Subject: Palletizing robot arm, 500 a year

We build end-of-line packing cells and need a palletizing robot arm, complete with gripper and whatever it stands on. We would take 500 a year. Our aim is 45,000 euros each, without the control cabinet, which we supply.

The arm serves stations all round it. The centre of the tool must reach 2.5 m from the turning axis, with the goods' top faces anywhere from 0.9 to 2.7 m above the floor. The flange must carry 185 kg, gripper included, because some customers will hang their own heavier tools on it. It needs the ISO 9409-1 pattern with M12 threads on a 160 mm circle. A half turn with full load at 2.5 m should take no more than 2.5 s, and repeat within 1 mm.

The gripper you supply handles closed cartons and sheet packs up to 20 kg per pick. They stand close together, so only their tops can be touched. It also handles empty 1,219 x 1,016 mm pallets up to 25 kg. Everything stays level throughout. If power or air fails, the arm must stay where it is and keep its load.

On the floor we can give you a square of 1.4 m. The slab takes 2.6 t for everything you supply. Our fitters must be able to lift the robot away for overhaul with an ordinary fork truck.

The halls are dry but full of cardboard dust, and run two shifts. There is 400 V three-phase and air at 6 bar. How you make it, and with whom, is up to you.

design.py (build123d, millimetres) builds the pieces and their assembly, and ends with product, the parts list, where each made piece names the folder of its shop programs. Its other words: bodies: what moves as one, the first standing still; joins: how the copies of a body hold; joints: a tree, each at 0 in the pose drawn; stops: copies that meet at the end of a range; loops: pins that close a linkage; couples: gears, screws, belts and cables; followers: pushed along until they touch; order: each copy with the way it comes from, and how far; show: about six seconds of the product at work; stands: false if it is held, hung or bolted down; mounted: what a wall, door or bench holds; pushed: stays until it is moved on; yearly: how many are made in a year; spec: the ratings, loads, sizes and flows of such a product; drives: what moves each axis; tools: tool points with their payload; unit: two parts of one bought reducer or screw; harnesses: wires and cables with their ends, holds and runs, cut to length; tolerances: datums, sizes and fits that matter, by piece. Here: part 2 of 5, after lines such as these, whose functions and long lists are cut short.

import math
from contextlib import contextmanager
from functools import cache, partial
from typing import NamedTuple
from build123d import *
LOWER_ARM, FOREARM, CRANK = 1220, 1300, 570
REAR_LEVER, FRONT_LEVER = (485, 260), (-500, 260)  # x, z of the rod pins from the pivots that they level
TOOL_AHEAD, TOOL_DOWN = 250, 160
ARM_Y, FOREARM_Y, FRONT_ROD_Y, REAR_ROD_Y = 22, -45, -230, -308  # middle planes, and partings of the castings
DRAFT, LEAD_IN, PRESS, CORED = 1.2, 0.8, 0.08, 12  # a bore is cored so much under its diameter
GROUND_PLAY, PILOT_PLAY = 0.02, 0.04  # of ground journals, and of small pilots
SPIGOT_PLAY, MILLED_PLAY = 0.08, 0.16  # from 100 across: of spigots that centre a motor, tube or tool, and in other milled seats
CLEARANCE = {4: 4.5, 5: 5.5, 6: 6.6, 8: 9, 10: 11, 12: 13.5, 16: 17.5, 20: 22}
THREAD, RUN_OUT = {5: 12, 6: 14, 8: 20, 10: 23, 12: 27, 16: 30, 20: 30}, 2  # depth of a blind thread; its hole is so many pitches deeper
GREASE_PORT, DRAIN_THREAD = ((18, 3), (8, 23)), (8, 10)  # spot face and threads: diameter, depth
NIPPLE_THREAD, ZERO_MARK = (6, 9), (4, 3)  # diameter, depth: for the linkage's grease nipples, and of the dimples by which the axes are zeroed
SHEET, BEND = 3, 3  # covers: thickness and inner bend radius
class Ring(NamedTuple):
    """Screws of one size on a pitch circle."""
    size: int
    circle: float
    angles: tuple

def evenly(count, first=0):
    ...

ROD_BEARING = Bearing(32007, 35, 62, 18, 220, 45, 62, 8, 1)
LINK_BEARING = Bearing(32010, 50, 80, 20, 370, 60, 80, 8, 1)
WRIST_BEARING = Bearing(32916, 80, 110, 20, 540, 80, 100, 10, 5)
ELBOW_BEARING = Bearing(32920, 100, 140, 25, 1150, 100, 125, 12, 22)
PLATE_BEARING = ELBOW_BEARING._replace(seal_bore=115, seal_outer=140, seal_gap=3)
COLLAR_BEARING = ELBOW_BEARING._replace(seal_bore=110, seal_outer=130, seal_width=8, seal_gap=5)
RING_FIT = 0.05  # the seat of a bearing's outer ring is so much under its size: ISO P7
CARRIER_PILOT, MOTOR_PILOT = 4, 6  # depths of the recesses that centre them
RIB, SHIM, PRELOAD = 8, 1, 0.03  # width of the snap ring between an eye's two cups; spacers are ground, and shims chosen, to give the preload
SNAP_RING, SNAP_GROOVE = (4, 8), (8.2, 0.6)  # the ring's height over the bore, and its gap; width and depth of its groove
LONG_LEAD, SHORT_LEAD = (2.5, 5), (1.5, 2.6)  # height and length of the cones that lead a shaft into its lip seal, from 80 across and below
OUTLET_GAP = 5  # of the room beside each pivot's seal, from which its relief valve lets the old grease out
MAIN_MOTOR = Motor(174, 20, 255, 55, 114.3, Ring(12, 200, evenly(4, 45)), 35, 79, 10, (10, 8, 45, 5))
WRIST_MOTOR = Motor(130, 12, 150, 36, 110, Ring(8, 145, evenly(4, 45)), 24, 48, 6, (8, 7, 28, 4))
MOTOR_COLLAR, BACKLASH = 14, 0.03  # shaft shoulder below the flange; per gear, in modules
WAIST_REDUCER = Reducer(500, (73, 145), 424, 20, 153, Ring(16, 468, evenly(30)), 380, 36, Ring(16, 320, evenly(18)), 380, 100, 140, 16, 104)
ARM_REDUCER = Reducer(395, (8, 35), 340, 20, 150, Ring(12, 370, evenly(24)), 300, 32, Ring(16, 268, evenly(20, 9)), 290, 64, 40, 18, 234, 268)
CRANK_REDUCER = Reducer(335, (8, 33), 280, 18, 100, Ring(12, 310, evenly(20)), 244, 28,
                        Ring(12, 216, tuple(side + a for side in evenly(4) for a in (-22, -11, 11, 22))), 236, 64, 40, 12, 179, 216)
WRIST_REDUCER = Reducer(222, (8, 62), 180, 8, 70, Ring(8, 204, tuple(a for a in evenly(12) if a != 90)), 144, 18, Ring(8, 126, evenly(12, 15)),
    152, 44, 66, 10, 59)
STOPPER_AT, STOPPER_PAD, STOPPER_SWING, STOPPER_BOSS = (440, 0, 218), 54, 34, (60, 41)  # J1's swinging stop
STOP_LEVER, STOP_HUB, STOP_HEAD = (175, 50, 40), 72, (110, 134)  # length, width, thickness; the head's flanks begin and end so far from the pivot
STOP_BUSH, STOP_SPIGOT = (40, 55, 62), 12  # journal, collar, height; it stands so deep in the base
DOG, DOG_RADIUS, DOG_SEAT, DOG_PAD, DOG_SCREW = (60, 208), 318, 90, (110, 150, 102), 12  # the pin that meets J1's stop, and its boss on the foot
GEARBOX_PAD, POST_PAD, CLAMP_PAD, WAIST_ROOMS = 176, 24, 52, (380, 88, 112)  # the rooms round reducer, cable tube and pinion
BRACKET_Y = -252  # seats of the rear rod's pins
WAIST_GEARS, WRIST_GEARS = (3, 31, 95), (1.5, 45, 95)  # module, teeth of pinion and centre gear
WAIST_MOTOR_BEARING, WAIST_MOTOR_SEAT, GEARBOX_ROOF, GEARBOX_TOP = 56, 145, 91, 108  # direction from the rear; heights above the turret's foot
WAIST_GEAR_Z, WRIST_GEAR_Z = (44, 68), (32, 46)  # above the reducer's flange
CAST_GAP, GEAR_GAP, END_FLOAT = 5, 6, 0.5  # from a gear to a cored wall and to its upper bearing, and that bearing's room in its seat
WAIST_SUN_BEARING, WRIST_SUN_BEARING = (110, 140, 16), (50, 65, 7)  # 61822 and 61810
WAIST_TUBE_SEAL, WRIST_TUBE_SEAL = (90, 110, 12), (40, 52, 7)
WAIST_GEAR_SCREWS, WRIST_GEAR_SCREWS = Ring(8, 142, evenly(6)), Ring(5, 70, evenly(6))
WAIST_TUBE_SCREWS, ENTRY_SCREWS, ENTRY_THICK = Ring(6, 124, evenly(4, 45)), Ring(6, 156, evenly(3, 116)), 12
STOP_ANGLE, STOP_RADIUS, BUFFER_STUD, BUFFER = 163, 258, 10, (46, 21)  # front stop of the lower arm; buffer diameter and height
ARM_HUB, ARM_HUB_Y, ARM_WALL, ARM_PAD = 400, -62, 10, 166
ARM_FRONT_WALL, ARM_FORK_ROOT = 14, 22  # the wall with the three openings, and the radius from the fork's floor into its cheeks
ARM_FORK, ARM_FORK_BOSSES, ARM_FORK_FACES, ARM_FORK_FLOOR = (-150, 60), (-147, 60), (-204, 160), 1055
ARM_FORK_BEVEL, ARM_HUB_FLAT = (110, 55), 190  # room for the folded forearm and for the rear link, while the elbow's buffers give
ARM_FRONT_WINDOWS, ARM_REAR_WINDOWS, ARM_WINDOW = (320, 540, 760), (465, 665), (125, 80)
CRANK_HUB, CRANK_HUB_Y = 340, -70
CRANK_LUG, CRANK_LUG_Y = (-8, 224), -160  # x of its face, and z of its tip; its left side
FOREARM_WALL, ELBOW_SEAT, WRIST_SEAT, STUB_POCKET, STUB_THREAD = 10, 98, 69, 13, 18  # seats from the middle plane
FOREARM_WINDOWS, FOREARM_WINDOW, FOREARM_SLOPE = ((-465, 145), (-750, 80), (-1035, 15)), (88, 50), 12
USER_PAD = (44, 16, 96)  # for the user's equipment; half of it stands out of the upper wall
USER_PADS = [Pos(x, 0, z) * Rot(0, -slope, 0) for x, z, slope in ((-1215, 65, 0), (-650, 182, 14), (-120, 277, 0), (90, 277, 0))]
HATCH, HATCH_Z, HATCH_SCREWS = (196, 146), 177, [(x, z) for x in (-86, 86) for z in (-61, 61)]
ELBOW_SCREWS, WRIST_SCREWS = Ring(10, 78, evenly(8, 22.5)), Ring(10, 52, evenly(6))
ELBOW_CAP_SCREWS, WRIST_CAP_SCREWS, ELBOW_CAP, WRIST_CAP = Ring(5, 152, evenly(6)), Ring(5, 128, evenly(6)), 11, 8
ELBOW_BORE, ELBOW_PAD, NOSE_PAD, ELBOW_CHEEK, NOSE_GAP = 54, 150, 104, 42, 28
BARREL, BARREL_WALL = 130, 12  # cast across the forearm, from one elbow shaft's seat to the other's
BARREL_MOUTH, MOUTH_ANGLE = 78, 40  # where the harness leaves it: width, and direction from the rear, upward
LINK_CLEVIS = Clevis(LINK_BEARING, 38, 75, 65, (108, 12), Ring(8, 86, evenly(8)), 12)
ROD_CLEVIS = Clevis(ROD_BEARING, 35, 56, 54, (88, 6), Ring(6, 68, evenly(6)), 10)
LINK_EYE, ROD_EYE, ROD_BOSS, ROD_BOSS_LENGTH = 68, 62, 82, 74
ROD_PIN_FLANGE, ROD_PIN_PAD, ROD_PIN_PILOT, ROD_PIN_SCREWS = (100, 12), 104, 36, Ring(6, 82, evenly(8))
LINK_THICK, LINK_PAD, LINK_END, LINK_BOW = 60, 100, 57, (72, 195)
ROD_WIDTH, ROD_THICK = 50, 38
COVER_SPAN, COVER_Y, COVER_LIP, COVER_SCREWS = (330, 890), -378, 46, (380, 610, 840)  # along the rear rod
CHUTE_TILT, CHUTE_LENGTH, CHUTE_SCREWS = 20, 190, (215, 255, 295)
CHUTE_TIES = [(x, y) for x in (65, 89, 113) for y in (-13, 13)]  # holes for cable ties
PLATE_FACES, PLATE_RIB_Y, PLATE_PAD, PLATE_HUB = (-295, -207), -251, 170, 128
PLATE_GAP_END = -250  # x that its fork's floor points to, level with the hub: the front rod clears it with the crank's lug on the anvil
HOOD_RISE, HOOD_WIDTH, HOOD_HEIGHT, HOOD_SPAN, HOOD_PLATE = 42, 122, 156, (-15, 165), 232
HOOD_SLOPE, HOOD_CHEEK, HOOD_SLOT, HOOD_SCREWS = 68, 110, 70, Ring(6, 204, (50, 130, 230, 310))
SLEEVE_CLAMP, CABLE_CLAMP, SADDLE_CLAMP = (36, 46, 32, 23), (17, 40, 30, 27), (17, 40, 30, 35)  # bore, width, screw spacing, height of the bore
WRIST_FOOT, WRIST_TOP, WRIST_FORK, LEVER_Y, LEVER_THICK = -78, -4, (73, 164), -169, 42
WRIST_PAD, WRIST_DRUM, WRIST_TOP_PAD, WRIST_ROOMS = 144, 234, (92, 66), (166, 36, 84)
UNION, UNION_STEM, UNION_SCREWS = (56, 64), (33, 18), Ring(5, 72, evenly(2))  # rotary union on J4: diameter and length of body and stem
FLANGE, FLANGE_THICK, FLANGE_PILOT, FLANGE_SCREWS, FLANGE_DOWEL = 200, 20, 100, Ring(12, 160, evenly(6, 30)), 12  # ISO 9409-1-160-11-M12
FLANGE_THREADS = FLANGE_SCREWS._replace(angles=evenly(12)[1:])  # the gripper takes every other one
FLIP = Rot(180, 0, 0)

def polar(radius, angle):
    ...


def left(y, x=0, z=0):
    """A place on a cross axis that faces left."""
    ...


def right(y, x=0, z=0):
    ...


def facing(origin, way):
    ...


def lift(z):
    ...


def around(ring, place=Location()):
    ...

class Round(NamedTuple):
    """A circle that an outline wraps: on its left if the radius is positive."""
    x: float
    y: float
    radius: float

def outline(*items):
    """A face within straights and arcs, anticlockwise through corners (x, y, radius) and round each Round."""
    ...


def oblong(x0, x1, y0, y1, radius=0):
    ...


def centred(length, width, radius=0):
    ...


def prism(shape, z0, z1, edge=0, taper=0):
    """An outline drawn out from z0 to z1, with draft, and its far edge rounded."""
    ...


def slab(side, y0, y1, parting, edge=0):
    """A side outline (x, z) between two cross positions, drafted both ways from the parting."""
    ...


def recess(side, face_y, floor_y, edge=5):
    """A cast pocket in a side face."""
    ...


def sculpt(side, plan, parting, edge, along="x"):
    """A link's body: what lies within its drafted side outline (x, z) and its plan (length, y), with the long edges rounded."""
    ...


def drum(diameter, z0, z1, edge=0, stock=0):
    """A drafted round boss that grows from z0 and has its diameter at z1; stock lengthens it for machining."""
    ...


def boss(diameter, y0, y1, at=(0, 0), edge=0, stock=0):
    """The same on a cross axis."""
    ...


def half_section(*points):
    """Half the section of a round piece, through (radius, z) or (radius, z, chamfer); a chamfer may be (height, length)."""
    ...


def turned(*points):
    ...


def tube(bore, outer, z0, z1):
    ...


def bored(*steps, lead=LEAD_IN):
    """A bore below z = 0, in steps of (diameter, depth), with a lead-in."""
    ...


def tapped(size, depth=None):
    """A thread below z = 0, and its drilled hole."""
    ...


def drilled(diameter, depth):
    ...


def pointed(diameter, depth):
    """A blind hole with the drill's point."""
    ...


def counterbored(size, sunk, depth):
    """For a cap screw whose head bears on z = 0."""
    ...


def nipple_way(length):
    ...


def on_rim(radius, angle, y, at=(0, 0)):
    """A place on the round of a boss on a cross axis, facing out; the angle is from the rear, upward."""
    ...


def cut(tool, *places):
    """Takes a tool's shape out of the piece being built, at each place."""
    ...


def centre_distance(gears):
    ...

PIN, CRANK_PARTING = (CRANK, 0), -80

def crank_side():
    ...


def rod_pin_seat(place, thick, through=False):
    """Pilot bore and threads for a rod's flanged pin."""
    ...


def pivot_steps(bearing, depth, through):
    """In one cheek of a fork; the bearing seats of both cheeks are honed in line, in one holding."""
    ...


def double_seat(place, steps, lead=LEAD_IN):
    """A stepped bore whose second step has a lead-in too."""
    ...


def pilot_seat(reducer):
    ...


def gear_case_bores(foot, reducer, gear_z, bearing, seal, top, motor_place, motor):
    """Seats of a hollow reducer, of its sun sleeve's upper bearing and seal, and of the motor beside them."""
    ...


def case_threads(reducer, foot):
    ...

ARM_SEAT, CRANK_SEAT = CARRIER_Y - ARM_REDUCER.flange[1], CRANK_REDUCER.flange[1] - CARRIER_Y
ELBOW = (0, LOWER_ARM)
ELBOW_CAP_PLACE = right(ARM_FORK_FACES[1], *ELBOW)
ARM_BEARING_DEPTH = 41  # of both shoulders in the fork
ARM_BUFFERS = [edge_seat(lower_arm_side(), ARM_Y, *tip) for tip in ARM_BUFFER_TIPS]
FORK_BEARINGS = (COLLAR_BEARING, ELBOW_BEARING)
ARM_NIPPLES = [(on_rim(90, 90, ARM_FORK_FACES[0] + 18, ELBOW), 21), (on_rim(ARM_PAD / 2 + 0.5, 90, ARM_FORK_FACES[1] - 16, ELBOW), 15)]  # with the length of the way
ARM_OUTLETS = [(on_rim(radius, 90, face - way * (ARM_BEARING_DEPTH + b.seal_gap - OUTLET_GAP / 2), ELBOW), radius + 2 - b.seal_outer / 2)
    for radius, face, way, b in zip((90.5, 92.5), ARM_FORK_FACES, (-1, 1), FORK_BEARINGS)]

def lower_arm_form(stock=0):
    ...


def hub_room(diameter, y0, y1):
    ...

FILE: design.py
def lower_arm_core(core_print=5):
    w, front, (run, drop) = ARM_WALL, ARM_FRONT_WALL, ARM_FORK_BEVEL
    side = outline((front - 181, 130, 18), (-60, 200, 60), (60 - w - 2, 200, 18), (26 - w, 350, 300), (24 - w, 780, 300), (52, 1002, 20),
        (3, ARM_FORK_FLOOR - w, 20), (2 - run, ARM_FORK_FLOOR - w, 20), (front - 156, 1028, 20), (front - 181, 948, 340))
    plan = outline((100, ARM_HUB_Y + 3 + w), (215, ARM_HUB_Y + 3 + w, 200), (335, w - 75, 200), (805, w - 75, 100), (990, w - 200, 80), (1400, w - 200),
        (1400, 122 - w), (100, 122 - w))
    gap = outline((-2 * run, ARM_FORK_FLOOR - drop, 30), (-run, ARM_FORK_FLOOR, 30), (10, ARM_FORK_FLOOR, 30), (160, ARM_FORK_FLOOR - 130, 30),
        (160, LOWER_ARM + 150, 30), (-2 * run, LOWER_ARM + 150, 30))
    with BuildPart() as core:
        add(sculpt(side, plan, ARM_Y, 12, along="z"))
        for y0, y1 in ((-186, ARM_FORK[0] - w), (ARM_FORK[1] + w, 108)):  # the cheeks are hollow up to their bosses
            add(slab(outline((-136, 1010, 14), (46, 980, 14), (62, 1070, 100), (64, 1130, 14), (-104, 1130, 14)), y0, y1, (y0 + y1) / 2, 6))
        cut(drum(BUFFER[0] - 10, 0, -THREAD[BUFFER_STUD] - 12, 4), *ARM_BUFFERS)  # bosses for the buffers' studs
        for reach, heights in ((-160, ARM_FRONT_WINDOWS), (160, ARM_REAR_WINDOWS)):
            with BuildSketch(Plane.YZ.offset(-80)):
                with Locations(*[(ARM_Y, z) for z in heights]):
                    SlotOverall(*ARM_WINDOW, rotation=90)
            extrude(amount=reach)
        add(slab(gap, *ARM_FORK, ARM_Y, ARM_FORK_ROOT))
        cut(boss(ELBOW_PAD, ARM_FORK[0], ARM_FORK_BOSSES[0], ELBOW))  # the left seal's shoulder
        add(boss(ARM_REDUCER.pilot - 14, ARM_SEAT + core_print, ARM_Y + w))  # the reducer's room, wider behind the threads
        add(hub_room(ARM_HUB - 36, ARM_Y - 4, ARM_SEAT - 44))
    return core.part


def reducer_seat(reducer, place):
    cut(bored(pilot_seat(reducer)), place)
    cut(tapped(reducer.case_screws.size), *around(reducer.case_screws, place))


def nipple_ways(nipples):
    for place, length in nipples:
        cut(nipple_way(length), place)


def make_lower_arm():
    with BuildPart() as arm:
        add(lower_arm_form())
        cut(lower_arm_core())
        reducer_seat(ARM_REDUCER, right(ARM_SEAT))
        for side, face, inside, bearing in zip((left, right), ARM_FORK_FACES, ARM_FORK_BOSSES, FORK_BEARINGS):
            double_seat(side(face, *ELBOW), pivot_steps(bearing, ARM_BEARING_DEPTH, abs(face - inside)))
        nipple_ways(ARM_NIPPLES + ARM_OUTLETS)
        cut(tapped(ELBOW_CAP_SCREWS.size), *around(ELBOW_CAP_SCREWS, ELBOW_CAP_PLACE))
        cut(tapped(BUFFER_STUD), *ARM_BUFFERS)
    return arm.part


def clevis_bosses(clevis, y, at, stock):
    return [boss(clevis.flange[0], y - clevis.gap - 5, y - clevis.left, at, stock=stock),
        boss(clevis.flange[0] - 20, y + clevis.gap + 5, y + clevis.right, at, stock=stock)]


def clevis_bores(clevis, y, at):
    face = left(y - clevis.left, *at)
    cut(bored((clevis.bearing.seal_bore, clevis.left)), face)
    cut(bored((clevis.bearing.seal_bore, clevis.right)), right(y + clevis.right, *at))
    cut(tapped(clevis.screws.size), *around(clevis.screws, face))


def crank_form(stock=0):
    plan = outline((-200, -158), (230, -158, 200), (450, -116, 200), (700, -116), (700, 16), (450, 16, 60), (320, CRANK_HUB_Y - 4, 80), (-200, CRANK_HUB_Y - 4))
    face, tip = CRANK_LUG
    with BuildPart() as crank:
        add(sculpt(crank_side(), plan, CRANK_PARTING, 5))
        add([boss(CRANK_HUB - 4, CRANK_PARTING, CRANK_SEAT, stock=stock), boss(CRANK_HUB - 1, CRANK_PARTING, CRANK_HUB_Y, edge=5)])
        add(clevis_bosses(LINK_CLEVIS, FOREARM_Y, PIN, stock))
        add(slab(outline((face, 158, 4), (92, 132, 4), (26, tip, 8), (face, tip, 6)), CRANK_LUG_Y, CRANK_PARTING, CRANK_PARTING, 3))  # lug on the hub
    return crank.part


def crank_core(core_print=5):
    room = CRANK_REDUCER.pilot / 2 - 1
    gap = outline((500, -170, 10), (690, -170, 10), (690, 120, 10), (400, 120, 10), (420, 10, 10), (500, -25, 30))
    with BuildPart() as core:
        add(slab(gap, FOREARM_Y - LINK_CLEVIS.gap, FOREARM_Y + LINK_CLEVIS.gap, CRANK_PARTING, 2))
        add(slab(outline((112, -131, 10), (450, -94, 22), (450, -26, 16), (370, -34, 60), (176, -18, 12), (160, -80, 120)), -104, 24, CRANK_PARTING, 6))
        cut(prism(oblong(268, 284, -110, CRANK_HUB_Y - 4), -140, 0))  # rib across the pocket
        add(boss(CRANK_REDUCER.pilot - 11, CRANK_SEAT - core_print, CRANK_SEAT + 30))  # the reducer's room, wider behind its pilot
        add(right(0) * turned((0, CRANK_SEAT + 20), (room, CRANK_SEAT + 20, 2), (room, CRANK_HUB_Y - 11, 4), (0, CRANK_HUB_Y - 11)))
    return core.part


def make_crank():
    with BuildPart() as crank:
        add(crank_form())
        cut(crank_core())
        reducer_seat(CRANK_REDUCER, left(CRANK_SEAT))
        clevis_bores(LINK_CLEVIS, FOREARM_Y, PIN)
    return crank.part


def eye_bores(bearing, y, faces, at):
    """One straight bore for both cups and seals, and the groove for the snap ring that stands between the cups, at y."""
    bore, (width, depth) = bearing.outer - RING_FIT, SNAP_GROOVE
    for side, face in zip((left, right), faces):
        cut(bored((bore, abs(face - y))), side(face, *at))
    cut(tube(0, bore + 2 * depth, -width / 2, width / 2), left(y, *at))


def seal_face(bearing):
    """From the middle of an eye to the open side of its seal."""
    return RIB / 2 + bearing.width + bearing.seal_gap


def eye_outlets(bearing, radius, angle, y, at):
    """The grease enters between the two bearings, and leaves behind each: the places of the valves, with the length of their ways."""
    return [(on_rim(radius, angle, y + way * (seal_face(bearing) - OUTLET_GAP / 2), at), radius + 2 - bearing.outer / 2) for way in (-1, 1)]


LINK_FACES = (FOREARM_Y - LINK_EYE / 2, FOREARM_Y + LINK_EYE / 2)
LINK_NIPPLES = [(on_rim(LINK_END, angle, FOREARM_Y, at), 22) for angle, at in ((-45, (0, 0)), (45, ELBOW))]
LINK_OUTLETS = [way for angle, at in ((-135, (0, 0)), (135, ELBOW)) for way in eye_outlets(LINK_BEARING, LINK_END, angle, FOREARM_Y, at)]


def rear_link_form(stock=0):
    (inner, outer), top, y = LINK_BOW, LOWER_ARM, FOREARM_Y
    side = outline(Round(0, 0, LINK_END), (outer, 245, 250), (outer, top - 245, 250), Round(*ELBOW, LINK_END), (inner, top - 205, 200), (inner, 205, 200))
    pocket = [(36, 124, 10), (96, 88, 10), (outer - 15, 249, 235), (outer - 15, 588, 12), (inner + 15, 588, 12), (inner + 15, 200, 200)]
    with BuildPart() as link:
        add(slab(side, y - LINK_THICK / 2, y + LINK_THICK / 2, y, 6))
        add([boss(LINK_PAD, y, face, at, stock=stock) for at in ((0, 0), ELBOW) for face in LINK_FACES])
        for corners in (pocket, [(x, top - z, r) for x, z, r in reversed(pocket)]):
            for way in (-1, 1):
                cut(recess(outline(*corners), y + way * (LINK_THICK / 2 + 1), y + way * 17))
    return link.part


def make_rear_link():
    with BuildPart() as link:
        add(rear_link_form())
        for at in ((0, 0), ELBOW):
            eye_bores(LINK_BEARING, FOREARM_Y, LINK_FACES, at)
        nipple_ways(LINK_NIPPLES + LINK_OUTLETS)
    return link.part


NOSE = (-FOREARM, 0)
HATCH_PLACE = right(FOREARM_Y + ELBOW_SEAT, 0, HATCH_Z)
GATE_PLACE, GATE_PAD = right(FOREARM_Y + 80, -420, 170), 46  # where the sprue is milled off
TOOLING_PLACE, TOOLING_HOLE = right(FOREARM_Y + WRIST_SEAT, 61 - FOREARM), 12  # with a pilot in the clevis, it lines up the two sides' pockets
NOSE_CLAMP, NOSE_CLAMP_GRIP = Pos(-1105, FOREARM_Y + 58, 0) * Rot(-90, 0, 0), 6  # on the inside of the right wall


def forearm_plan(inset):
    y, hub, tail = FOREARM_Y, ELBOW_SEAT - 3 - inset, inset + 4
    return outline((-1400, y - 65 + inset), (-1000, y - 65 + inset, 900), (-400, y - 72 + inset, 400), (-160, y - hub, 300), (235, y - hub, 200),
        (410, y - LINK_CLEVIS.left + tail, 200), (700, y - LINK_CLEVIS.left + tail),
                   (700, y + LINK_CLEVIS.right - tail), (410, y + LINK_CLEVIS.right - tail, 200), (235, y + hub, 200), (-160, y + hub, 300),
                   (-400, y + 76 - inset, 400), (-1000, y + 66 - inset, 900), (-1400, y + 66 - inset))


def forearm_form(stock=0):
    y = FOREARM_Y
    side = outline(Round(*NOSE, 66), (-1110, -70, 300), Round(-278, -55, -150), Round(0, 0, 125), (185, 20, 70), (440, 20, 150), Round(*PIN, 59),
        (420, 135, 300), (215, 277, 250), (-270, 277, 400), (-1120, 64, 300))
    with BuildPart() as arm:
        add(sculpt(side, forearm_plan(0), y, 14))
        for way in (-1, 1):
            add([boss(ELBOW_PAD, y, y + way * ELBOW_SEAT, stock=stock), boss(NOSE_PAD, y, y + way * WRIST_SEAT, NOSE, stock=stock)])
        add(clevis_bosses(LINK_CLEVIS, y, PIN, stock))
        add(GATE_PLACE * drum(GATE_PAD, -8, 0, stock=stock))
        add(HATCH_PLACE * prism(oblong(-HATCH[0] / 2, HATCH[0] / 2, -HATCH[1] / 2, HATCH[1] / 2, 12), -8, stock, 0, DRAFT))
        add([place * slab(centred(*USER_PAD[:2], 5), y - USER_PAD[2] / 2, y + USER_PAD[2] / 2, y, 3) for place in USER_PADS])
    return arm.part


def forearm_core():
    y, w = FOREARM_Y, FOREARM_WALL
    side = outline((-1235, w - 68, 14), (-1110, w - 70, 300), Round(-278, -55, -150 - w), Round(0, 0, 125 - w), (181, 20 + w, 80), (420, 20 + w, 40),
        (478, 50, 12), (478, 96, 12), (418, 124, 200), (212, 277 - w, 240), (-269, 277 - w, 390), (-1119, 64 - w, 300), (-1235, 65 - w, 14))
    mouth = outline((-1420, -75, 10), (-1330, -50, 30), (-1190, -50, 10), (-1190, 40, 10), (-1248, 48, 8), (-1248, 120, 10), (-1420, 120, 10))
    gap = outline((380, -110, 10), (690, -110, 10), (690, 150, 10), (502, 150, 10), (502, 40, 30), (380, -5, 10))
    length, width = FOREARM_WINDOW
    lip, reach, inside = BARREL_MOUTH / 2, BARREL / 2 + 20, ELBOW_SEAT - ELBOW_CHEEK
    cable_room = outline(Round(0, 0, BARREL / 2 - BARREL_WALL), (lip, -lip, 6), (reach, -lip, 20), (reach, lip, 20), (lip, lip, 6))
    with BuildPart() as core:
        add(sculpt(side, forearm_plan(w - 2), y, 6))
        for way in (-1, 1):
            cut(boss(BARREL, y + way * ELBOW_SEAT, y))
        add(Rot(0, -MOUTH_ANGLE, 0) * slab(cable_room, y - inside, y + inside, y, 14))
        add(left(y - ELBOW_SEAT + ELBOW_CHEEK) * turned((0, -1), (ELBOW_BORE / 2 + 7, -1), (ELBOW_BORE / 2 - 3, 9), (0, 9)))  # flared mouth for the harness
        for x, z in FOREARM_WINDOWS:
            add(Pos(x, y, z) * Rot(0, -FOREARM_SLOPE, 0) * prism(oblong(-length / 2, length / 2, -width / 2, width / 2, 21), -135, 135))
        hollow = slab(centred(USER_PAD[0] - 2 * w, USER_PAD[1], 5), y + w - USER_PAD[2] / 2, y - w + USER_PAD[2] / 2, y, 3)
        add([place * lift(-w) * hollow for place in USER_PADS[1:]])  # keeps the wall even under the pads
        add(Pos(95, y, -10) * Rot(0, 130, 0) * prism(centred(90, 76, 28), 0, 90))
        add(HATCH_PLACE * prism(oblong(24 - HATCH[0] / 2, HATCH[0] / 2 - 24, 20 - HATCH[1] / 2, HATCH[1] / 2 - 20, 25), -30, 40, 0, DRAFT))
        add([slab(mouth, y - NOSE_GAP, y + NOSE_GAP, y, 5), slab(gap, y - LINK_CLEVIS.gap, y + LINK_CLEVIS.gap, y, 3)])
    return core.part


def clamp_screws(clamp, place):
    return [place * Pos(0, way * clamp[2] / 2) for way in (-1, 1)]


def make_forearm():
    y = FOREARM_Y
    with BuildPart() as arm:
        add(forearm_form())
        cut(forearm_core())
        for side, way in ((left, -1), (right, 1)):
            for seat, at, bearing, screws in ((ELBOW_SEAT, (0, 0), ELBOW_BEARING, ELBOW_SCREWS), (WRIST_SEAT, NOSE, WRIST_BEARING, WRIST_SCREWS)):
                place = side(y + way * seat, *at)
                cut(bored((bearing.bore, STUB_POCKET)), place)
                cut(tapped(screws.size, STUB_THREAD), *around(screws, place * lift(-STUB_POCKET)))
        cut(drilled(TOOLING_HOLE, 2 * WRIST_SEAT), TOOLING_PLACE)
        cut(drilled(ELBOW_BORE, ELBOW_CHEEK + 1), left(y - ELBOW_SEAT))
        clevis_bores(LINK_CLEVIS, y, PIN)
        cut(tapped(6), *[HATCH_PLACE * Pos(at) for at in HATCH_SCREWS])
        cut(counterbored(5, 4, 8), *clamp_screws(CABLE_CLAMP, NOSE_CLAMP * lift(NOSE_CLAMP_GRIP)))
    return arm.part


def elbow_plate_form(stock=0):
    side = outline(Round(0, 0, PLATE_HUB), Round(*REAR_LEVER, 62), (0, 108, 260), Round(*FRONT_LEVER, 64))
    y = FRONT_ROD_Y
    plan = outline((-600, y - 53), (115, y - 53, 60), (190, BRACKET_Y + 4, 60), (600, BRACKET_Y + 4), (600, PLATE_FACES[1] - 3),
        (-250, PLATE_FACES[1] - 3, 100), (-330, y + 51, 100), (-600, y + 51))
    with BuildPart() as plate:
        add(sculpt(side, plan, y, 6))
        add([boss(HOOD_PLATE, y, PLATE_FACES[0], stock=stock), boss(PLATE_PAD, y, PLATE_FACES[1], stock=stock),
            boss(ROD_PIN_PAD, y, BRACKET_Y, REAR_LEVER, stock=stock)])
        add(clevis_bosses(ROD_CLEVIS, y, FRONT_LEVER, stock))
        cut(recess(outline((-412, 278, 12), (-428, 238, 12), (-300, 76, 100), (-128, -42, 12), (-128, 40, 100), (-78, 130, 12)), y - 54, y - 8))
        cut(recess(outline((128, -36, 12), (440, 192, 12), (400, 276, 12), (80, 128, 12), (128, 40, 100)), PLATE_FACES[1] - 2, y))
    return plate.part


def elbow_plate_core():
    gap = outline((-620, 380, 10), (-620, 0, 10), (PLATE_GAP_END, 0, 10), (-448, 232, 40), (-448, 380, 10))
    with BuildPart() as core:
        add(slab(gap, FRONT_ROD_Y - ROD_CLEVIS.gap, FRONT_ROD_Y + ROD_CLEVIS.gap, FRONT_ROD_Y, 3))
        add(right(FRONT_ROD_Y) * turned((PLATE_PAD / 2 + 2, -36, 5), (114, -36, 5), (112, 40), (PLATE_PAD / 2 + 4, 40)))  # groove round the hub
        cut(prism(oblong(-9, 9, PLATE_FACES[0], PLATE_FACES[1] - 3), -130, 0))  # web for the grease way
    return core.part


HOOD_PLACE = left(PLATE_FACES[0]) * Rot(0, 0, HOOD_RISE)
PLATE_NIPPLES = [(on_rim(PLATE_HUB, -90, PLATE_RIB_Y), 63)]
PLATE_OUTLETS = [(Pos(mouth.position) * Rot(180 + tilt, 0, 0) * lift(length), length + 2)  # the left way slants, to come out on the rim
    for (mouth, _), tilt, length in zip(eye_outlets(PLATE_BEARING, PLATE_BEARING.outer / 2, -90, PLATE_RIB_Y, (0, 0)), (10, 0), (59, 58))]


def make_elbow_plate():
    with BuildPart() as plate:
        add(elbow_plate_form())
        cut(elbow_plate_core())
        eye_bores(PLATE_BEARING, PLATE_RIB_Y, PLATE_FACES, (0, 0))
        clevis_bores(ROD_CLEVIS, FRONT_ROD_Y, FRONT_LEVER)
        rod_pin_seat(left(BRACKET_Y, *REAR_LEVER), PLATE_FACES[1] - 3 - BRACKET_Y)
        cut(tapped(HOOD_SCREWS.size), *around(HOOD_SCREWS, HOOD_PLACE))
        nipple_ways(PLATE_NIPPLES + PLATE_OUTLETS)
    return plate.part


def rod_boss_faces(seat_y):
    """Outer and inner face of a rod's boss on a flanged pin that stands on seat_y."""
    inner = seat_y - ROD_PIN_FLANGE[1] - 2
    return inner - ROD_BOSS_LENGTH, inner


REAR_ROD_FACES, FRONT_ROD_FACES = rod_boss_faces(BRACKET_Y), rod_boss_faces(LEVER_Y)
ROOT_FACES = (FRONT_ROD_Y - ROD_EYE / 2, FRONT_ROD_Y + ROD_EYE / 2)
REAR_ROD_NIPPLES = [(on_rim(ROD_BOSS / 2 + 1, angle, REAR_ROD_FACES[1] - ROD_EYE / 2, at), 16) for angle, at in ((-90, (0, 0)), (90, ELBOW))]
FRONT_ROD_NIPPLES = [(on_rim(ROD_BOSS / 2 + 1, 90, y, at), 16) for y, at in ((FRONT_ROD_Y, (0, 0)), (FRONT_ROD_FACES[1] - ROD_EYE / 2, NOSE))]
REAR_ROD_OUTLETS = [way for at in ((0, 0), ELBOW) for way in eye_outlets(ROD_BEARING, ROD_BOSS / 2 + 1, 0, REAR_ROD_FACES[1] - ROD_EYE / 2, at)]
FRONT_ROD_OUTLETS = [way for angle, y, at in ((0, FRONT_ROD_Y, (0, 0)), (135, FRONT_ROD_FACES[1] - ROD_EYE / 2, NOSE))
    for way in eye_outlets(ROD_BEARING, ROD_BOSS / 2 + 1, angle, y, at)]
ROD_SIDE_SCREWS = [facing((way * ROD_WIDTH / 2, REAR_ROD_Y - 5, z), (way, 0, 0))
    for way, heights in ((1, CHUTE_SCREWS), (-1, (*COVER_SCREWS, *[LOWER_ARM - z for z in CHUTE_SCREWS]))) for z in heights]


def rear_rod_form(stock=0):
    y, half = REAR_ROD_Y, ROD_WIDTH / 2
    with BuildPart() as rod:
        add(slab(oblong(-half, half, 0, LOWER_ARM, 10), y - ROD_THICK / 2, y + ROD_THICK / 2, y, 4))
        cut(recess(oblong(9 - half, half - 9, 80, LOWER_ARM - 80, 10), y + ROD_THICK / 2 + 1, y + 3))
        add([boss(ROD_BOSS, y, face, at, stock=stock) for at in ((0, 0), ELBOW) for face in REAR_ROD_FACES])
    return rod.part


def make_rear_rod():
    with BuildPart() as rod:
        add(rear_rod_form())
        for at in ((0, 0), ELBOW):
            eye_bores(ROD_BEARING, REAR_ROD_FACES[1] - ROD_EYE / 2, REAR_ROD_FACES, at)
        cut(tapped(5), *ROD_SIDE_SCREWS)
        nipple_ways(REAR_ROD_NIPPLES + REAR_ROD_OUTLETS)
    return rod.part


def front_rod_form(stock=0):
    y = FRONT_ROD_Y
    with BuildPart() as rod:
        add(slab(oblong(-FOREARM, 0, -21, 21, 10), y - 21, y + 21, y, 4))
        for way in (-1, 1):
            cut(recess(oblong(95 - FOREARM, -135, -13, 13, 9), y + way * 22, y + way * 9))
        add([boss(ROD_BOSS, y, face, at, stock=stock) for at, faces in (((0, 0), ROOT_FACES), (NOSE, FRONT_ROD_FACES)) for face in faces])
    return rod.part


def make_front_rod():
    with BuildPart() as rod:
        add(front_rod_form())
        eye_bores(ROD_BEARING, FRONT_ROD_Y, ROOT_FACES, (0, 0))
        eye_bores(ROD_BEARING, FRONT_ROD_FACES[1] - ROD_EYE / 2, FRONT_ROD_FACES, NOSE)
        nipple_ways(FRONT_ROD_NIPPLES + FRONT_ROD_OUTLETS)
    return rod.part


WRIST = Pos(-TOOL_AHEAD, 0, WRIST_FOOT)
WRIST_MOTOR_PLACE = Pos(-TOOL_AHEAD, centre_distance(WRIST_GEARS), 0)
WRIST_GREASE, UNION_PLACE = Pos(-TOOL_AHEAD - 12, -58, -10), Pos(-TOOL_AHEAD, 0, WRIST_TOP)
WRIST_VENT, WRIST_VENT_WALL = WRIST_MOTOR_PLACE * right(61, 0, -46), 20
WRIST_CLAMP = Pos(-168, FOREARM_Y, WRIST_TOP)
WRIST_FACES, WRIST_BEARING_DEPTH, WRIST_CORE = (left(FOREARM_Y - WRIST_FORK[1]), right(FOREARM_Y + WRIST_FORK[1])), 46, 78
WRIST_NIPPLES = [(on_rim(WRIST_PAD / 2 + 0.5, 90, FOREARM_Y + way * (WRIST_FORK[1] - 20)), 19) for way in (-1, 1)]
WRIST_OUTLETS = [(on_rim(WRIST_PAD / 2 + 1, 75, FOREARM_Y + way * (WRIST_FORK[1] - WRIST_BEARING_DEPTH - OUTLET_GAP / 2)), 24.5) for way in (-1, 1)]
STRUT_PLACE = Pos(-335, LEVER_Y + LEVER_THICK, -40) * Rot(0, -124.5, 0)  # x runs up the lever's front bar

def wrist_housing_form(stock=0):
    y, (inner, outer), half = FOREARM_Y, WRIST_FORK, WRIST_MOTOR.square / 2 + 2
    lever = outline(Round(0, 0, 60), Round(*FRONT_LEVER, 58), (-345, -74, 30), (-60, -74, 30))
    with BuildPart() as housing:
        add(slab(lever, LEVER_Y + 4, LEVER_Y + LEVER_THICK, LEVER_Y + 23, 6))
        add(boss(ROD_PIN_PAD, LEVER_Y + 10, LEVER_Y, FRONT_LEVER, stock=stock))
        for window in (outline((-478, 178, 12), (-374, 26, 6), (-362, 26, 4), (-362, 208, 10), (-422, 240, 12)),
                outline((-312, 42, 10), (-80, 42, 8), (-312, 176, 10))):
            cut(left(0) * prism(window, -LEVER_Y - LEVER_THICK - 1, -LEVER_Y))
        add(STRUT_PLACE * prism(outline((0, -10), (310, -10), (40, 88, 20), (0, 88, 6)), 0, 14, 3))  # front strut
        cut(STRUT_PLACE * prism(outline((62, 8, 8), (170, 8, 6), (170, 24, 6), (62, 58, 10)), -1, 15))
        add(slab(outline((-330, -73, 10), (-30, -73, 10), (-30, 34, 10), (-315, 34, 8), (-315, 170, 8), (-358, 170, 8), (-358, -25, 10)), LEVER_Y - 30,
            LEVER_Y + 12, LEVER_Y + 12, 4))  # ribbed flank
        for x0, x1 in ((-322, -250), (-238, -166), (-154, -86)):
            cut(recess(oblong(x0, x1, -60, 22, 12), LEVER_Y - 31, LEVER_Y + 2))
        add(slab(outline((-230, -73, 10), (0, -70, 10), (0, 30, 10), (-130, -12, 60), (-230, -12, 10)), y + inner + 6, y + inner + 60, y + inner + 30, 6))
        add(prism(outline((-335, LEVER_Y + 20, 10), (-92, LEVER_Y + 20, 10), (-92, 60, 10), (-335, 60, 10)), -72, -50, 5))  # floor
        for way in (-1, 1):
            middle = y + way * (inner + 30)
            add([boss(WRIST_PAD, middle, y + way * outer, stock=stock), boss(WRIST_PAD + 1, middle, y + way * inner, edge=4)])
            cut(boss(WRIST_CORE, y + way * (outer + 10), y + way * (inner - 1)))
        add([WRIST * drum(WRIST_DRUM, -stock, 70, 12), UNION_PLACE * prism(centred(*WRIST_TOP_PAD, 28), -20, stock)])
        add(WRIST_MOTOR_PLACE * prism(oblong(-half, half, -half, half, 16), -30, stock))
        add([WRIST_MOTOR_PLACE * drum(112, -20, -73, 12), WRIST_VENT * drum(22, -12, 0, 2)])
        add(WRIST_CLAMP * drum(CLAMP_PAD, -20, 0, stock=stock))
        with Locations(WRIST):
            add([drum(WRIST_ROOMS[0], -stock - 1, 26, 4), drum(158, 10, WRIST_GEAR_Z[1] + CAST_GAP, 3), drum(WRIST_ROOMS[1], 30, 90)], mode=Mode.SUBTRACT)
        cut(WRIST_MOTOR_PLACE * drum(WRIST_ROOMS[2], 10, -64, 5))
    return housing.part


def make_wrist_housing():
    b, (inner, outer) = WRIST_BEARING, WRIST_FORK
    with BuildPart() as housing:
        add(wrist_housing_form())
        gear_case_bores(WRIST, WRIST_REDUCER, WRIST_GEAR_Z, WRIST_SUN_BEARING, WRIST_TUBE_SEAL, WRIST_TOP - WRIST_FOOT, WRIST_MOTOR_PLACE, WRIST_MOTOR)
        cut(tapped(WRIST_REDUCER.case_screws.size), *case_threads(WRIST_REDUCER, WRIST))
        for face in WRIST_FACES:
            double_seat(face, pivot_steps(b, WRIST_BEARING_DEPTH, outer - inner))
            cut(tapped(WRIST_CAP_SCREWS.size), *around(WRIST_CAP_SCREWS, face))
        rod_pin_seat(left(LEVER_Y, *FRONT_LEVER), LEVER_THICK, through=True)
        cut(drilled(8, WRIST_VENT_WALL), WRIST_VENT)
        cut(bored(*GREASE_PORT, lead=0), WRIST_GREASE * lift(GREASE_PORT[0][1]))
        cut(tapped(5), *clamp_screws(SADDLE_CLAMP, WRIST_CLAMP), *around(UNION_SCREWS, UNION_PLACE))
        nipple_ways(WRIST_NIPPLES + WRIST_OUTLETS)
    return housing.part


# ======================================================================= Pins, shafts and caps (about Z, which points away from the link's middle)
def journals(bearing):
    """Ground radii, for the inner ring and for the seal."""
    return (bearing.bore - GROUND_PLAY) / 2, (bearing.seal_bore - GROUND_PLAY) / 2


def make_clevis_pin(clevis):
    b, (flange, thick), (journal, land) = clevis.bearing, clevis.flange, journals(clevis.bearing)
    shoulder, end, top = RIB / 2 + b.width, 12 - clevis.right, clevis.left + thick
    with BuildPart() as pin:
        with BuildSketch(Plane.XZ):
            add(half_section((0, end), (journal, end, 1), (journal, shoulder), (land, shoulder, SHORT_LEAD), (land, clevis.left), (flange / 2, clevis.left),
                (flange / 2, top, 1), (0, top)))
        revolve(axis=Axis.Z)
        cut(drilled(CLEARANCE[clevis.screws.size], thick), *around(clevis.screws, lift(top)))
        cut(tapped(clevis.end_thread), lift(end) * FLIP)
    return pin.part


def make_clevis_sleeve(clevis):
    """Slides in the fork's right cheek; its screw draws it against the inner rings."""
    b, end = clevis.bearing, -clevis.right
    top, outer, inner = -RIB / 2 - b.width, journals(b)[1], (b.bore + PILOT_PLAY) / 2
    with BuildPart() as sleeve:
        with BuildSketch(Plane.XZ):
            add(half_section((CLEARANCE[clevis.end_thread] / 2, end), (outer, end, 1), (outer, top, SHORT_LEAD), (inner, top, 0.5), (inner, end + 10),
                (CLEARANCE[clevis.end_thread] / 2, end + 10)))
        revolve(axis=Axis.Z)
    return sleeve.part


def make_link_pin():
    return make_clevis_pin(LINK_CLEVIS)


def make_link_sleeve():
    return make_clevis_sleeve(LINK_CLEVIS)


def make_root_pin():
    return make_clevis_pin(ROD_CLEVIS)


def make_root_sleeve():
    return make_clevis_sleeve(ROD_CLEVIS)


ROD_RIB = ROD_PIN_FLANGE[1] + 2 + ROD_EYE / 2  # above the pin's seat
ROD_PIN_GRIP = 5


def make_rod_pin():
    b, (flange, thick), pilot = ROD_BEARING, ROD_PIN_FLANGE, (ROD_PIN_PILOT - PILOT_PLAY) / 2
    shoulder, end, (journal, land) = ROD_RIB - RIB / 2 - b.width, ROD_RIB + RIB / 2 + b.width - 0.5, journals(b)
    with BuildPart() as pin:
        with BuildSketch(Plane.XZ):
            add(half_section((0, -24), (pilot, -24, 1), (pilot, 0), (flange / 2, 0), (flange / 2, thick, 1), (land, thick), (land, shoulder, SHORT_LEAD),
                (journal, shoulder), (journal, end, 1), (0, end)))
        revolve(axis=Axis.Z)
        cut(counterbored(ROD_PIN_SCREWS.size, thick, ROD_PIN_GRIP), *around(ROD_PIN_SCREWS, lift(ROD_PIN_GRIP)))
        cut(tapped(10), lift(end))
    return pin.part


def cone_spacer(bearing):
    """Takes the screws' pull between two inner rings; it is ground to the gauged gap of its pair, which is the snap ring's width, less the preload."""
    inner, outer, half = bearing.bore / 2 + 0.1, bearing.bore / 2 + 3.5, (RIB - PRELOAD) / 2
    with BuildPart() as spacer:
        with BuildSketch(Plane.XZ):
            add(half_section((inner, -half, 0.5), (outer, -half), (outer, half), (inner, half, 0.5)))
        revolve(axis=Axis.Z)
    return spacer.part


def make_rod_spacer():
    return cone_spacer(ROD_BEARING)


def make_link_spacer():
    return cone_spacer(LINK_BEARING)


def make_plate_spacer():
    return cone_spacer(PLATE_BEARING)


def snap_ring(bearing):
    """Squeezed into an eye's bore, it springs into the groove; its gap is set under the grease nipple."""
    (height, gap), bore, half = SNAP_RING, bearing.outer / 2, RIB / 2
    outer = bore + SNAP_GROOVE[1] - RING_FIT / 2
    with BuildPart() as ring:
        with BuildSketch(Plane.XZ):
            add(half_section((bore - height, -half, 0.5), (outer, -half), (outer, half), (bore - height, half, 0.5)))
        revolve(axis=Axis.Z)
        with Locations((bore, 0)):
            Box(bore, gap, RIB, mode=Mode.SUBTRACT)
    return ring.part


def make_rod_snap_ring():
    return snap_ring(ROD_BEARING)


def make_link_snap_ring():
    return snap_ring(LINK_BEARING)


def make_plate_snap_ring():
    return snap_ring(PLATE_BEARING)


END_WASHER, SMALL_WASHER = (10, 45, 8), (6, 32, 5)  # screw, outside, thickness


def washer(size, outer, thick):
    with BuildPart() as disc:
        with BuildSketch():
            Circle(outer / 2)
            Circle(CLEARANCE[size] / 2, mode=Mode.SUBTRACT)
        extrude(amount=thick)
    return disc.part


def make_end_washer():
    return washer(*END_WASHER)


def make_pinion_washer():
    return washer(*SMALL_WASHER)


# Heights on the elbow and wrist axes, from the forearm's middle plane
LEFT_CUP, RIGHT_CUP = (abs(face - FOREARM_Y) - ARM_BEARING_DEPTH for face in ARM_FORK_FACES)
PLATE_RIB, WRIST_CUP = FOREARM_Y - PLATE_RIB_Y, WRIST_FORK[1] - WRIST_BEARING_DEPTH
ELBOW_SHAFT_END, ELBOW_STUB_END, WRIST_STUB_END = 250, 200, 151
ELBOW_SHAFT_START = ELBOW_SEAT - STUB_POCKET + 1  # short of the pocket's floor, so that its screws clamp the three inner rings on the elbow collar


def stub_shaft(bearing, bore, floor, shoulder, end, screws, collar_lead=1):
    """Long screws, at 45 N m, draw it into a pocket in the forearm; its collar holds the inner rings."""
    collar, journal = bearing.bore + 15, journals(bearing)[0]
    with BuildPart() as shaft:
        with BuildSketch(Plane.XZ):
            add(half_section((bore / 2, floor, 2), (journal, floor, LONG_LEAD), (journal, shoulder), (collar / 2, shoulder, collar_lead), (collar / 2, end, 1),
                (bore / 2, end, 2)))
        revolve(axis=Axis.Z)
        cut(drilled(CLEARANCE[screws.size], end - floor), *around(screws, lift(end)))
    return shaft.part


def make_elbow_shaft():
    return stub_shaft(ELBOW_BEARING, ELBOW_BORE, ELBOW_SHAFT_START, PLATE_RIB + RIB / 2 + ELBOW_BEARING.width, ELBOW_SHAFT_END, ELBOW_SCREWS, LONG_LEAD)


def make_elbow_stub():
    return stub_shaft(ELBOW_BEARING, ELBOW_BORE, ELBOW_SEAT - STUB_POCKET, RIGHT_CUP + ELBOW_BEARING.width + SHIM, ELBOW_STUB_END, ELBOW_SCREWS)


def make_wrist_stub():
    return stub_shaft(WRIST_BEARING, 28, WRIST_SEAT - STUB_POCKET, WRIST_CUP + WRIST_BEARING.width + SHIM, WRIST_STUB_END, WRIST_SCREWS)


def seal_runner(bearing, z0, z1, inner_lead):
    """A spacer on the elbow shaft, ground for a lip seal."""
    inner, land = (bearing.bore + PILOT_PLAY) / 2, journals(bearing)[1]
    with BuildPart() as spacer:
        with BuildSketch(Plane.XZ):
            add(half_section((inner, z0, 0.5), (land, z0, inner_lead), (land, z1, LONG_LEAD), (inner, z1, 0.5)))
        revolve(axis=Axis.Z)
    return spacer.part


def make_elbow_spacer():
    return seal_runner(PLATE_BEARING, LEFT_CUP + COLLAR_BEARING.width, PLATE_RIB - RIB / 2 - PLATE_BEARING.width, LONG_LEAD)


def make_elbow_collar():
    return seal_runner(COLLAR_BEARING, ELBOW_SEAT, LEFT_CUP, 0.5)


def make_stop_dog():
    """The stop's yielding member, screwed into the turret's foot, whose face is z = 0; it is renewed after an overrun.

    A runaway motor's peak torque bends it to 212 MPa. In an overrun it folds at 12.1 kN m and more, and takes 9.4 kJ within 14 degrees of J1.
    That is too little: the loaded arm brings 10 kJ at full reach and speed, and the motor 3.5.
    """
    radius, end = (DOG[0] - PILOT_PLAY) / 2, DOG[1] - DOG_SEAT
    with BuildPart() as dog:
        with BuildSketch(Plane.XZ):
            add(half_section((0, -DOG_SEAT), (radius, -DOG_SEAT, 2), (radius, end, 2), (0, end)))
        revolve(axis=Axis.Z)
        cut(tapped(DOG_SCREW), lift(-DOG_SEAT) * FLIP)
    return dog.part


LEVER_PLAY = 0.3


def make_stop_bush():
    """Screwed down in its seat on the base; the stop lever swings on it."""
    (journal, collar, height), hole, neck = STOP_BUSH, CLEARANCE[20] / 2, STOP_LEVER[2] + LEVER_PLAY
    with BuildPart() as bush:
        with BuildSketch(Plane.XZ):
            add(half_section((hole, -STOP_SPIGOT), ((journal - PILOT_PLAY) / 2, -STOP_SPIGOT, 0.5), ((journal - PILOT_PLAY) / 2, neck), (collar / 2, neck),
                (collar / 2, neck + 6), (journal / 2, height), (hole, height)))
        revolve(axis=Axis.Z)
    return bush.part


def make_stop_lever():
    """The dog pushes its point aside from either way, and meets a flank of its head squarely 2 degrees past each half turn: 390 MPa when the dog folds."""
    (length, width, thick), (neck, head) = STOP_LEVER, STOP_HEAD
    corner = width / 2 + (head - neck) * math.tan(math.radians(STOPPER_SWING))
    half = [(0, width / 2, 0), (-neck, width / 2, 12), (-head, corner, 4)]
    with BuildPart() as lever:
        with BuildSketch() as blank:
            add(outline(*half, (-length, 0, 4), *[(x, -y, radius) for x, y, radius in reversed(half)]))
            Circle(STOP_HUB / 2)
            fillet(blank.vertices().filter_by_position(Axis.X, -STOP_HUB / 2, -1), 12)
            Circle((STOP_BUSH[0] + LEVER_PLAY) / 2, mode=Mode.SUBTRACT)
        extrude(amount=thick)
    return lever.part


def pivot_cap(outer, bore, height, screws=None):
    """Closes a bearing bore at z = 0: pressed in, or screwed down on flange sealant."""
    spigot = (bore - RING_FIT + (-MILLED_PLAY if screws else PRESS)) / 2
    with BuildPart() as cap:
        with BuildSketch(Plane.XZ):
            add(half_section((0, height - 3), (bore / 2 - 4, height - 3), (bore / 2 - 4, -6), (spigot, -6, 1), (spigot, 0), (outer / 2, 0, 1),
                (outer / 2, height, 1.5), (0, height)))
        revolve(axis=Axis.Z)
        if screws:
            cut(drilled(CLEARANCE[screws.size], height), *around(screws, lift(height)))
    return cap.part


def make_rod_cap():
    return pivot_cap(ROD_BOSS - 4, ROD_BEARING.outer, 5)


def make_wrist_cap():
    return pivot_cap(WRIST_PAD, WRIST_BEARING.outer, WRIST_CAP, WRIST_CAP_SCREWS)


def make_elbow_cap():
    return pivot_cap(ARM_PAD - 2, ELBOW_BEARING.outer, ELBOW_CAP, ELBOW_CAP_SCREWS)


# ======================================================================= Gears, cable tubes and tool flange
# The gears run at 16 and 12 m/s. They come with the reducers, case-hardened and then ground on flanks, bores and faces to ISO 1328 grade 5.
def gear_outline(module, teeth):
    """Involute teeth of 20 degrees; one is centred on +x."""
    pitch, slope = module * teeth / 2, math.radians(20)
    base, root, tip = pitch * math.cos(slope), pitch - 1.25 * module, pitch + module
    involute = lambda a: math.tan(a) - a
    half = lambda r: math.degrees((math.pi * module / 2 - BACKLASH * module) / (2 * pitch) + involute(slope) - involute(math.acos(min(base / r, 1))))
    radii = [root + (tip - root) * k / 6 for k in range(7)]
    edges = []
    for a, b in zip(evenly(teeth), evenly(teeth, 360 / teeth)):
        edges += [Edge.make_spline([Vector(polar(r, a + way * half(r))) for r in radii]) for way in (-1, 1)]
        edges += [Edge.make_three_point_arc(polar(tip, a - half(tip)), polar(tip, a), polar(tip, a + half(tip))),
                  Edge.make_three_point_arc(polar(root, a + half(root)), polar(root, (a + b) / 2), polar(root, b - half(root)))]
    return Face(Wire.combine(edges)[0])


GEAR_PILOT, PINION_HUB, PINION_RECESS = 6, 27, 13  # diameters, over that of the journal or shaft


def gear_grip(gear_z, screws):
    return gear_z[1] - screws.size - 1


def centre_gear(gears, gear_z, bearing, screws):
    with BuildPart() as gear:
        with BuildSketch(Plane.XY.offset(gear_z[0])):
            add(gear_outline(gears[0], gears[2]))
        extrude(amount=gear_z[1] - gear_z[0])
        cut(bored((bearing[0] + GEAR_PILOT, gear_z[1])), lift(gear_z[0]) * FLIP)
        cut(counterbored(screws.size, 20, 20), *around(screws, lift(gear_grip(gear_z, screws))))
    return gear.part


def make_waist_gear():
    return centre_gear(WAIST_GEARS, WAIST_GEAR_Z, WAIST_SUN_BEARING, WAIST_GEAR_SCREWS)


def make_wrist_gear():
    return centre_gear(WRIST_GEARS, WRIST_GEAR_Z, WRIST_SUN_BEARING, WRIST_GEAR_SCREWS)


WAIST_PINION_Z = (WAIST_GEAR_Z[0] - WAIST_MOTOR_SEAT - 1, WAIST_GEAR_Z[1] - WAIST_MOTOR_SEAT + 1)  # from the motor's flange
WRIST_PINION_Z = (-WRIST_MOTOR.shaft_length - 0.5, WRIST_FOOT + WRIST_GEAR_Z[1] + 1)


def keyway_top(motor):
    return motor.shaft / 2 - motor.key[3] + motor.key[1] + 0.3


def keyed_bore(motor):
    depth = motor.shaft_length + 0.5
    cut(bored((motor.shaft, depth - MOTOR_COLLAR)), lift(-MOTOR_COLLAR))
    cut(prism(oblong(0, keyway_top(motor), -motor.key[0] / 2, motor.key[0] / 2), -depth, 0))


def pinion(gears, teeth_z, motor):
    with BuildPart() as gear:
        with BuildSketch(Plane.XY.offset(teeth_z[0])):
            add(gear_outline(gears[0], gears[1]))
        extrude(amount=teeth_z[1] - teeth_z[0])
        add(tube(0, motor.shaft + PINION_HUB, teeth_z[1], -MOTOR_COLLAR))
        keyed_bore(motor)
        cut(drilled(motor.shaft + PINION_RECESS, 40), lift(-motor.shaft_length - 0.5))  # room for the washer and its screw
    return gear.part


def make_waist_pinion():
    return pinion(WAIST_GEARS, WAIST_PINION_Z, MAIN_MOTOR)


def make_wrist_pinion():
    return pinion(WRIST_GEARS, WRIST_PINION_Z, WRIST_MOTOR)


TUBE_FLANGE, TUBE_PROUD, DRIVE_SLOT = 8, 2, (6, 3)  # width and depth of the slot
WRIST_TUBE_TOP = TOOL_DOWN + WRIST_TOP + TUBE_PROUD


def make_waist_tube():
    """Screwed under the reducer's carrier; the turret's seal runs on its top."""
    outer, top = WAIST_TUBE_SEAL[0] / 2, WAIST_REDUCER.flange[1] + GEARBOX_TOP - 1
    pilot, rim = (WAIST_REDUCER.bore - SPIGOT_PLAY) / 2, WAIST_TUBE_SCREWS.circle / 2 + 8
    with BuildPart() as pipe:
        with BuildSketch(Plane.XZ):
            add(half_section((outer - 5, -TUBE_FLANGE, 2), (rim, -TUBE_FLANGE, 0.5), (rim, 0), (pilot, 0), (pilot, 6, 1), (outer, 6), (outer, top, LONG_LEAD),
                (outer - 5, top, 1)))
        revolve(axis=Axis.Z)
        cut(drilled(CLEARANCE[WAIST_TUBE_SCREWS.size], TUBE_FLANGE), *around(WAIST_TUBE_SCREWS))
    return pipe.part


def make_cable_entry():
    """The harness twists freely in it, clear of the waist tube's edge."""
    inner, outer = WAIST_TUBE_SEAL[0] / 2 - 9, ENTRY_SCREWS.circle / 2 + 9
    with BuildPart() as entry:
        with BuildSketch(Plane.XZ):
            add(half_section((inner, 0, 3), (outer, 0), (outer, ENTRY_THICK, 1), (inner, ENTRY_THICK, 5)))
        revolve(axis=Axis.Z)
        with Locations(*around(ENTRY_SCREWS)):
            Hole(CLEARANCE[ENTRY_SCREWS.size] / 2)
    return entry.part


def make_wrist_tube():
    """Pressed into the tool flange, whose face is z = 0; a slot across its top drives the rotary union."""
    outer, top = WRIST_TUBE_SEAL[0] / 2, WRIST_TUBE_TOP
    seat, stem, floor = outer - 1 + PRESS / 2, UNION_STEM[0] / 2, top - UNION_STEM[1] - 1
    with BuildPart() as pipe:
        with BuildSketch(Plane.XZ):
            add(half_section((outer - 4, FLANGE_RECESS, 1), (seat, FLANGE_RECESS, 0.5), (seat, FLANGE_THICK), (outer, FLANGE_THICK), (outer, top, SHORT_LEAD),
                (stem, top, 0.5), (stem, floor), (outer - 4, floor)))
        revolve(axis=Axis.Z)
        with BuildSketch(Plane.XY.offset(top)):
            Rectangle(3 * outer, DRIVE_SLOT[0])
        extrude(amount=-DRIVE_SLOT[1], mode=Mode.SUBTRACT)
    return pipe.part


FLANGE_RECESS, FLANGE_SUNK = 8, 9
BRIDGE_DOWELS = Ring(FLANGE_DOWEL, FLANGE_SCREWS.circle, evenly(2))
DOWEL_PLACE, FLANGE_MARK = Pos(FLANGE_SCREWS.circle / 2, 0), facing((-FLANGE / 2, 0, FLANGE_THICK - 4), (-1, 0, 0))


def make_tool_flange():
    hole, top, carrier = WRIST_TUBE_SEAL[0] / 2 - 1, FLANGE_THICK + CARRIER_PILOT, WRIST_REDUCER.carrier / 2
    with BuildPart() as flange:
        with BuildSketch(Plane.XZ):
            add(half_section((hole, FLANGE_RECESS), (FLANGE_PILOT / 2, FLANGE_RECESS), (FLANGE_PILOT / 2, 0, LEAD_IN), (FLANGE / 2, 0, 1), (FLANGE / 2, top, 1),
                (carrier, top, LEAD_IN), (carrier, FLANGE_THICK), (hole, FLANGE_THICK, 0.3)))
        revolve(axis=Axis.Z)
        cut(counterbored(WRIST_REDUCER.carrier_screws.size, FLANGE_SUNK, top), *around(WRIST_REDUCER.carrier_screws, lift(FLANGE_SUNK) * FLIP))
        cut(drilled(FLANGE_THREADS.size, top), *around(FLANGE_THREADS, lift(top)))
        cut(drilled(FLANGE_DOWEL, top), DOWEL_PLACE * lift(top))
        cut(pointed(*ZERO_MARK), FLANGE_MARK)
    return flange.part


# ======================================================================= Sheet metal
class Flap(NamedTuple):
    """Bent up from the web's edge that runs anticlockwise from start to end; its own x lies along that edge."""
    start: tuple
    end: tuple
    angle: float
    shape: Face

    def edge(self):
        return Location(Plane(self.start, Vector(self.end) - Vector(self.start), (0, 0, -1)))


def pierced(shape, *holes):
    """An outline less round holes, given as (diameter, [places])."""
    with BuildSketch() as blank:
        add(shape)
        for diameter, places in holes:
            with Locations(*places):
                Circle(diameter / 2, mode=Mode.SUBTRACT)
    return blank.face()


def plain_flap(start, end, depth, angle=90):
    return Flap(start, end, angle, outline((0, 0), (math.dist(start, end), 0), (math.dist(start, end), depth, 4), (0, depth, 4)))


def folded(web, *flaps):
    with BuildPart() as sheet:
        extrude(web, SHEET, dir=(0, 0, 1))
        for flap in flaps:
            length, axis = math.dist(flap.start, flap.end), Axis((0, 0, -SHEET - BEND if flap.angle > 0 else BEND), (-math.copysign(1, flap.angle), 0, 0))
            section = Face(Wire.make_polygon([(0, 0, 0), (length, 0, 0), (length, 0, -SHEET), (0, 0, -SHEET)]))
            add(flap.edge() * Solid.revolve(section, abs(flap.angle), axis))
            add(flap.edge() * Solid.extrude(flap.shape, (0, 0, -SHEET)).rotate(axis, abs(flap.angle)))
    return sheet.part


def plate(shape, thick):
    with BuildPart() as piece:
        with BuildSketch():
            add(shape)
        extrude(amount=thick)
    return piece.part


def channel_sides(x0, x1, corners, holes):
    """Corners and holes of the deep side are (x, depth below the web's outside)."""
    own = lambda x, depth, *radius: (x - x0, depth - SHEET - BEND, *radius)
    deep = pierced(outline((0, 0), (x1 - x0, 0), *[own(*corner) for corner in corners]), (CLEARANCE[5], [own(*hole) for hole in holes]))
    shallow = plain_flap((x1, COVER_HALF), (x0, COVER_HALF), COVER_LIP - SHEET - BEND)  # it must clear the brake's punch
    return shallow, Flap((x0, -COVER_HALF), (x1, -COVER_HALF), 90, deep)


COVER_HALF, COVER_DEPTH, COVER_HOLE = ROD_WIDTH / 2 - BEND, REAR_ROD_Y + 5 - COVER_Y, REAR_ROD_Y - 5 - COVER_Y
COVER_PLACE = Location(Plane((0, COVER_Y, 0), (0, 0, 1), (0, 1, 0)))
CHUTE_PLACE = Location(Plane((0, COVER_Y, COVER_SPAN[0] - 2), (0, 0, -1), (0, 1, 0))) * Rot(0, CHUTE_TILT, 0)
CHUTE_CLAMP, HOOD_CLAMP = Pos(CHUTE_LENGTH - 16, 0, SHEET), Pos(HOOD_SPAN[1] - 16, 0, SHEET)


def clamp_holes(clamp, x):
    return CLEARANCE[5], [(x, way * clamp[2] / 2) for way in (-1, 1)]


def rod_cover_sheet():
    x0, x1 = COVER_SPAN
    return oblong(x0, x1, -COVER_HALF, COVER_HALF), *channel_sides(x0, x1, [(x1, COVER_DEPTH, 5), (x0, COVER_DEPTH, 5)],
        [(x, COVER_HOLE) for x in COVER_SCREWS])


def cable_chute_sheet():
    def on_rod(z, depth):
        at = (CHUTE_PLACE.inverse() * COVER_PLACE * Pos(z, 0, depth)).position
        return at.X, at.Z
    corners = [(CHUTE_LENGTH, 50, 5), (*on_rod(CHUTE_SCREWS[0] - 15, COVER_DEPTH), 5), (0, COVER_DEPTH / math.cos(math.radians(CHUTE_TILT)), 5)]
    web = pierced(oblong(0, CHUTE_LENGTH, -COVER_HALF, COVER_HALF), clamp_holes(SLEEVE_CLAMP, CHUTE_CLAMP.position.X), (5, CHUTE_TIES))
    return web, *channel_sides(0, CHUTE_LENGTH, corners, [on_rod(z, COVER_HOLE) for z in CHUTE_SCREWS])


def hood_sheet():
    (x0, x1), half = HOOD_SPAN, HOOD_WIDTH / 2
    web = outline((x0, -half), (HOOD_CHEEK, -half, 5), (HOOD_CHEEK + 20, -26, 10), (x1, -26, 5), (x1, 26, 5), (HOOD_CHEEK + 20, 26, 10),
        (HOOD_CHEEK, half, 5), (x0, half))
    return pierced(web, clamp_holes(SLEEVE_CLAMP, HOOD_CLAMP.position.X)), plain_flap((x0, half), (x0, -half), HOOD_HEIGHT + 3, HOOD_SLOPE)


def make_hood_cheek():
    depth = HOOD_HEIGHT - SHEET
    return plate(outline((HOOD_SPAN[0] - 3, 0, 4), (HOOD_CHEEK, 0, 2), (HOOD_CHEEK, 60, 20), (90, depth),
        (HOOD_SPAN[0] - 3 - depth / math.tan(math.radians(HOOD_SLOPE)), depth)), SHEET)


DUCT_TAB = Flap((400, 60), (490, 60), -20, pierced(outline((0, 0), (90, 0), (90, 85, 6), (0, 85, 6)),
    (CLEARANCE[5], [(45 + way * SLEEVE_CLAMP[2] / 2, 69) for way in (-1, 1)])))
DUCT_CLAMP = DUCT_TAB.edge() * lift(BEND) * Rot(-DUCT_TAB.angle, 0, 0) * Pos(45, 69, -BEND - SHEET) * FLIP * Rot(0, 0, -90)
DUCT_SCREWS = [(x, y) for x in (410, 478) for y in (74, 106)]
DUCT_CLAMPS = {"left cheek": Pos(190, 268), "duct foot": Pos(432, 175) * Rot(0, 0, 90)}
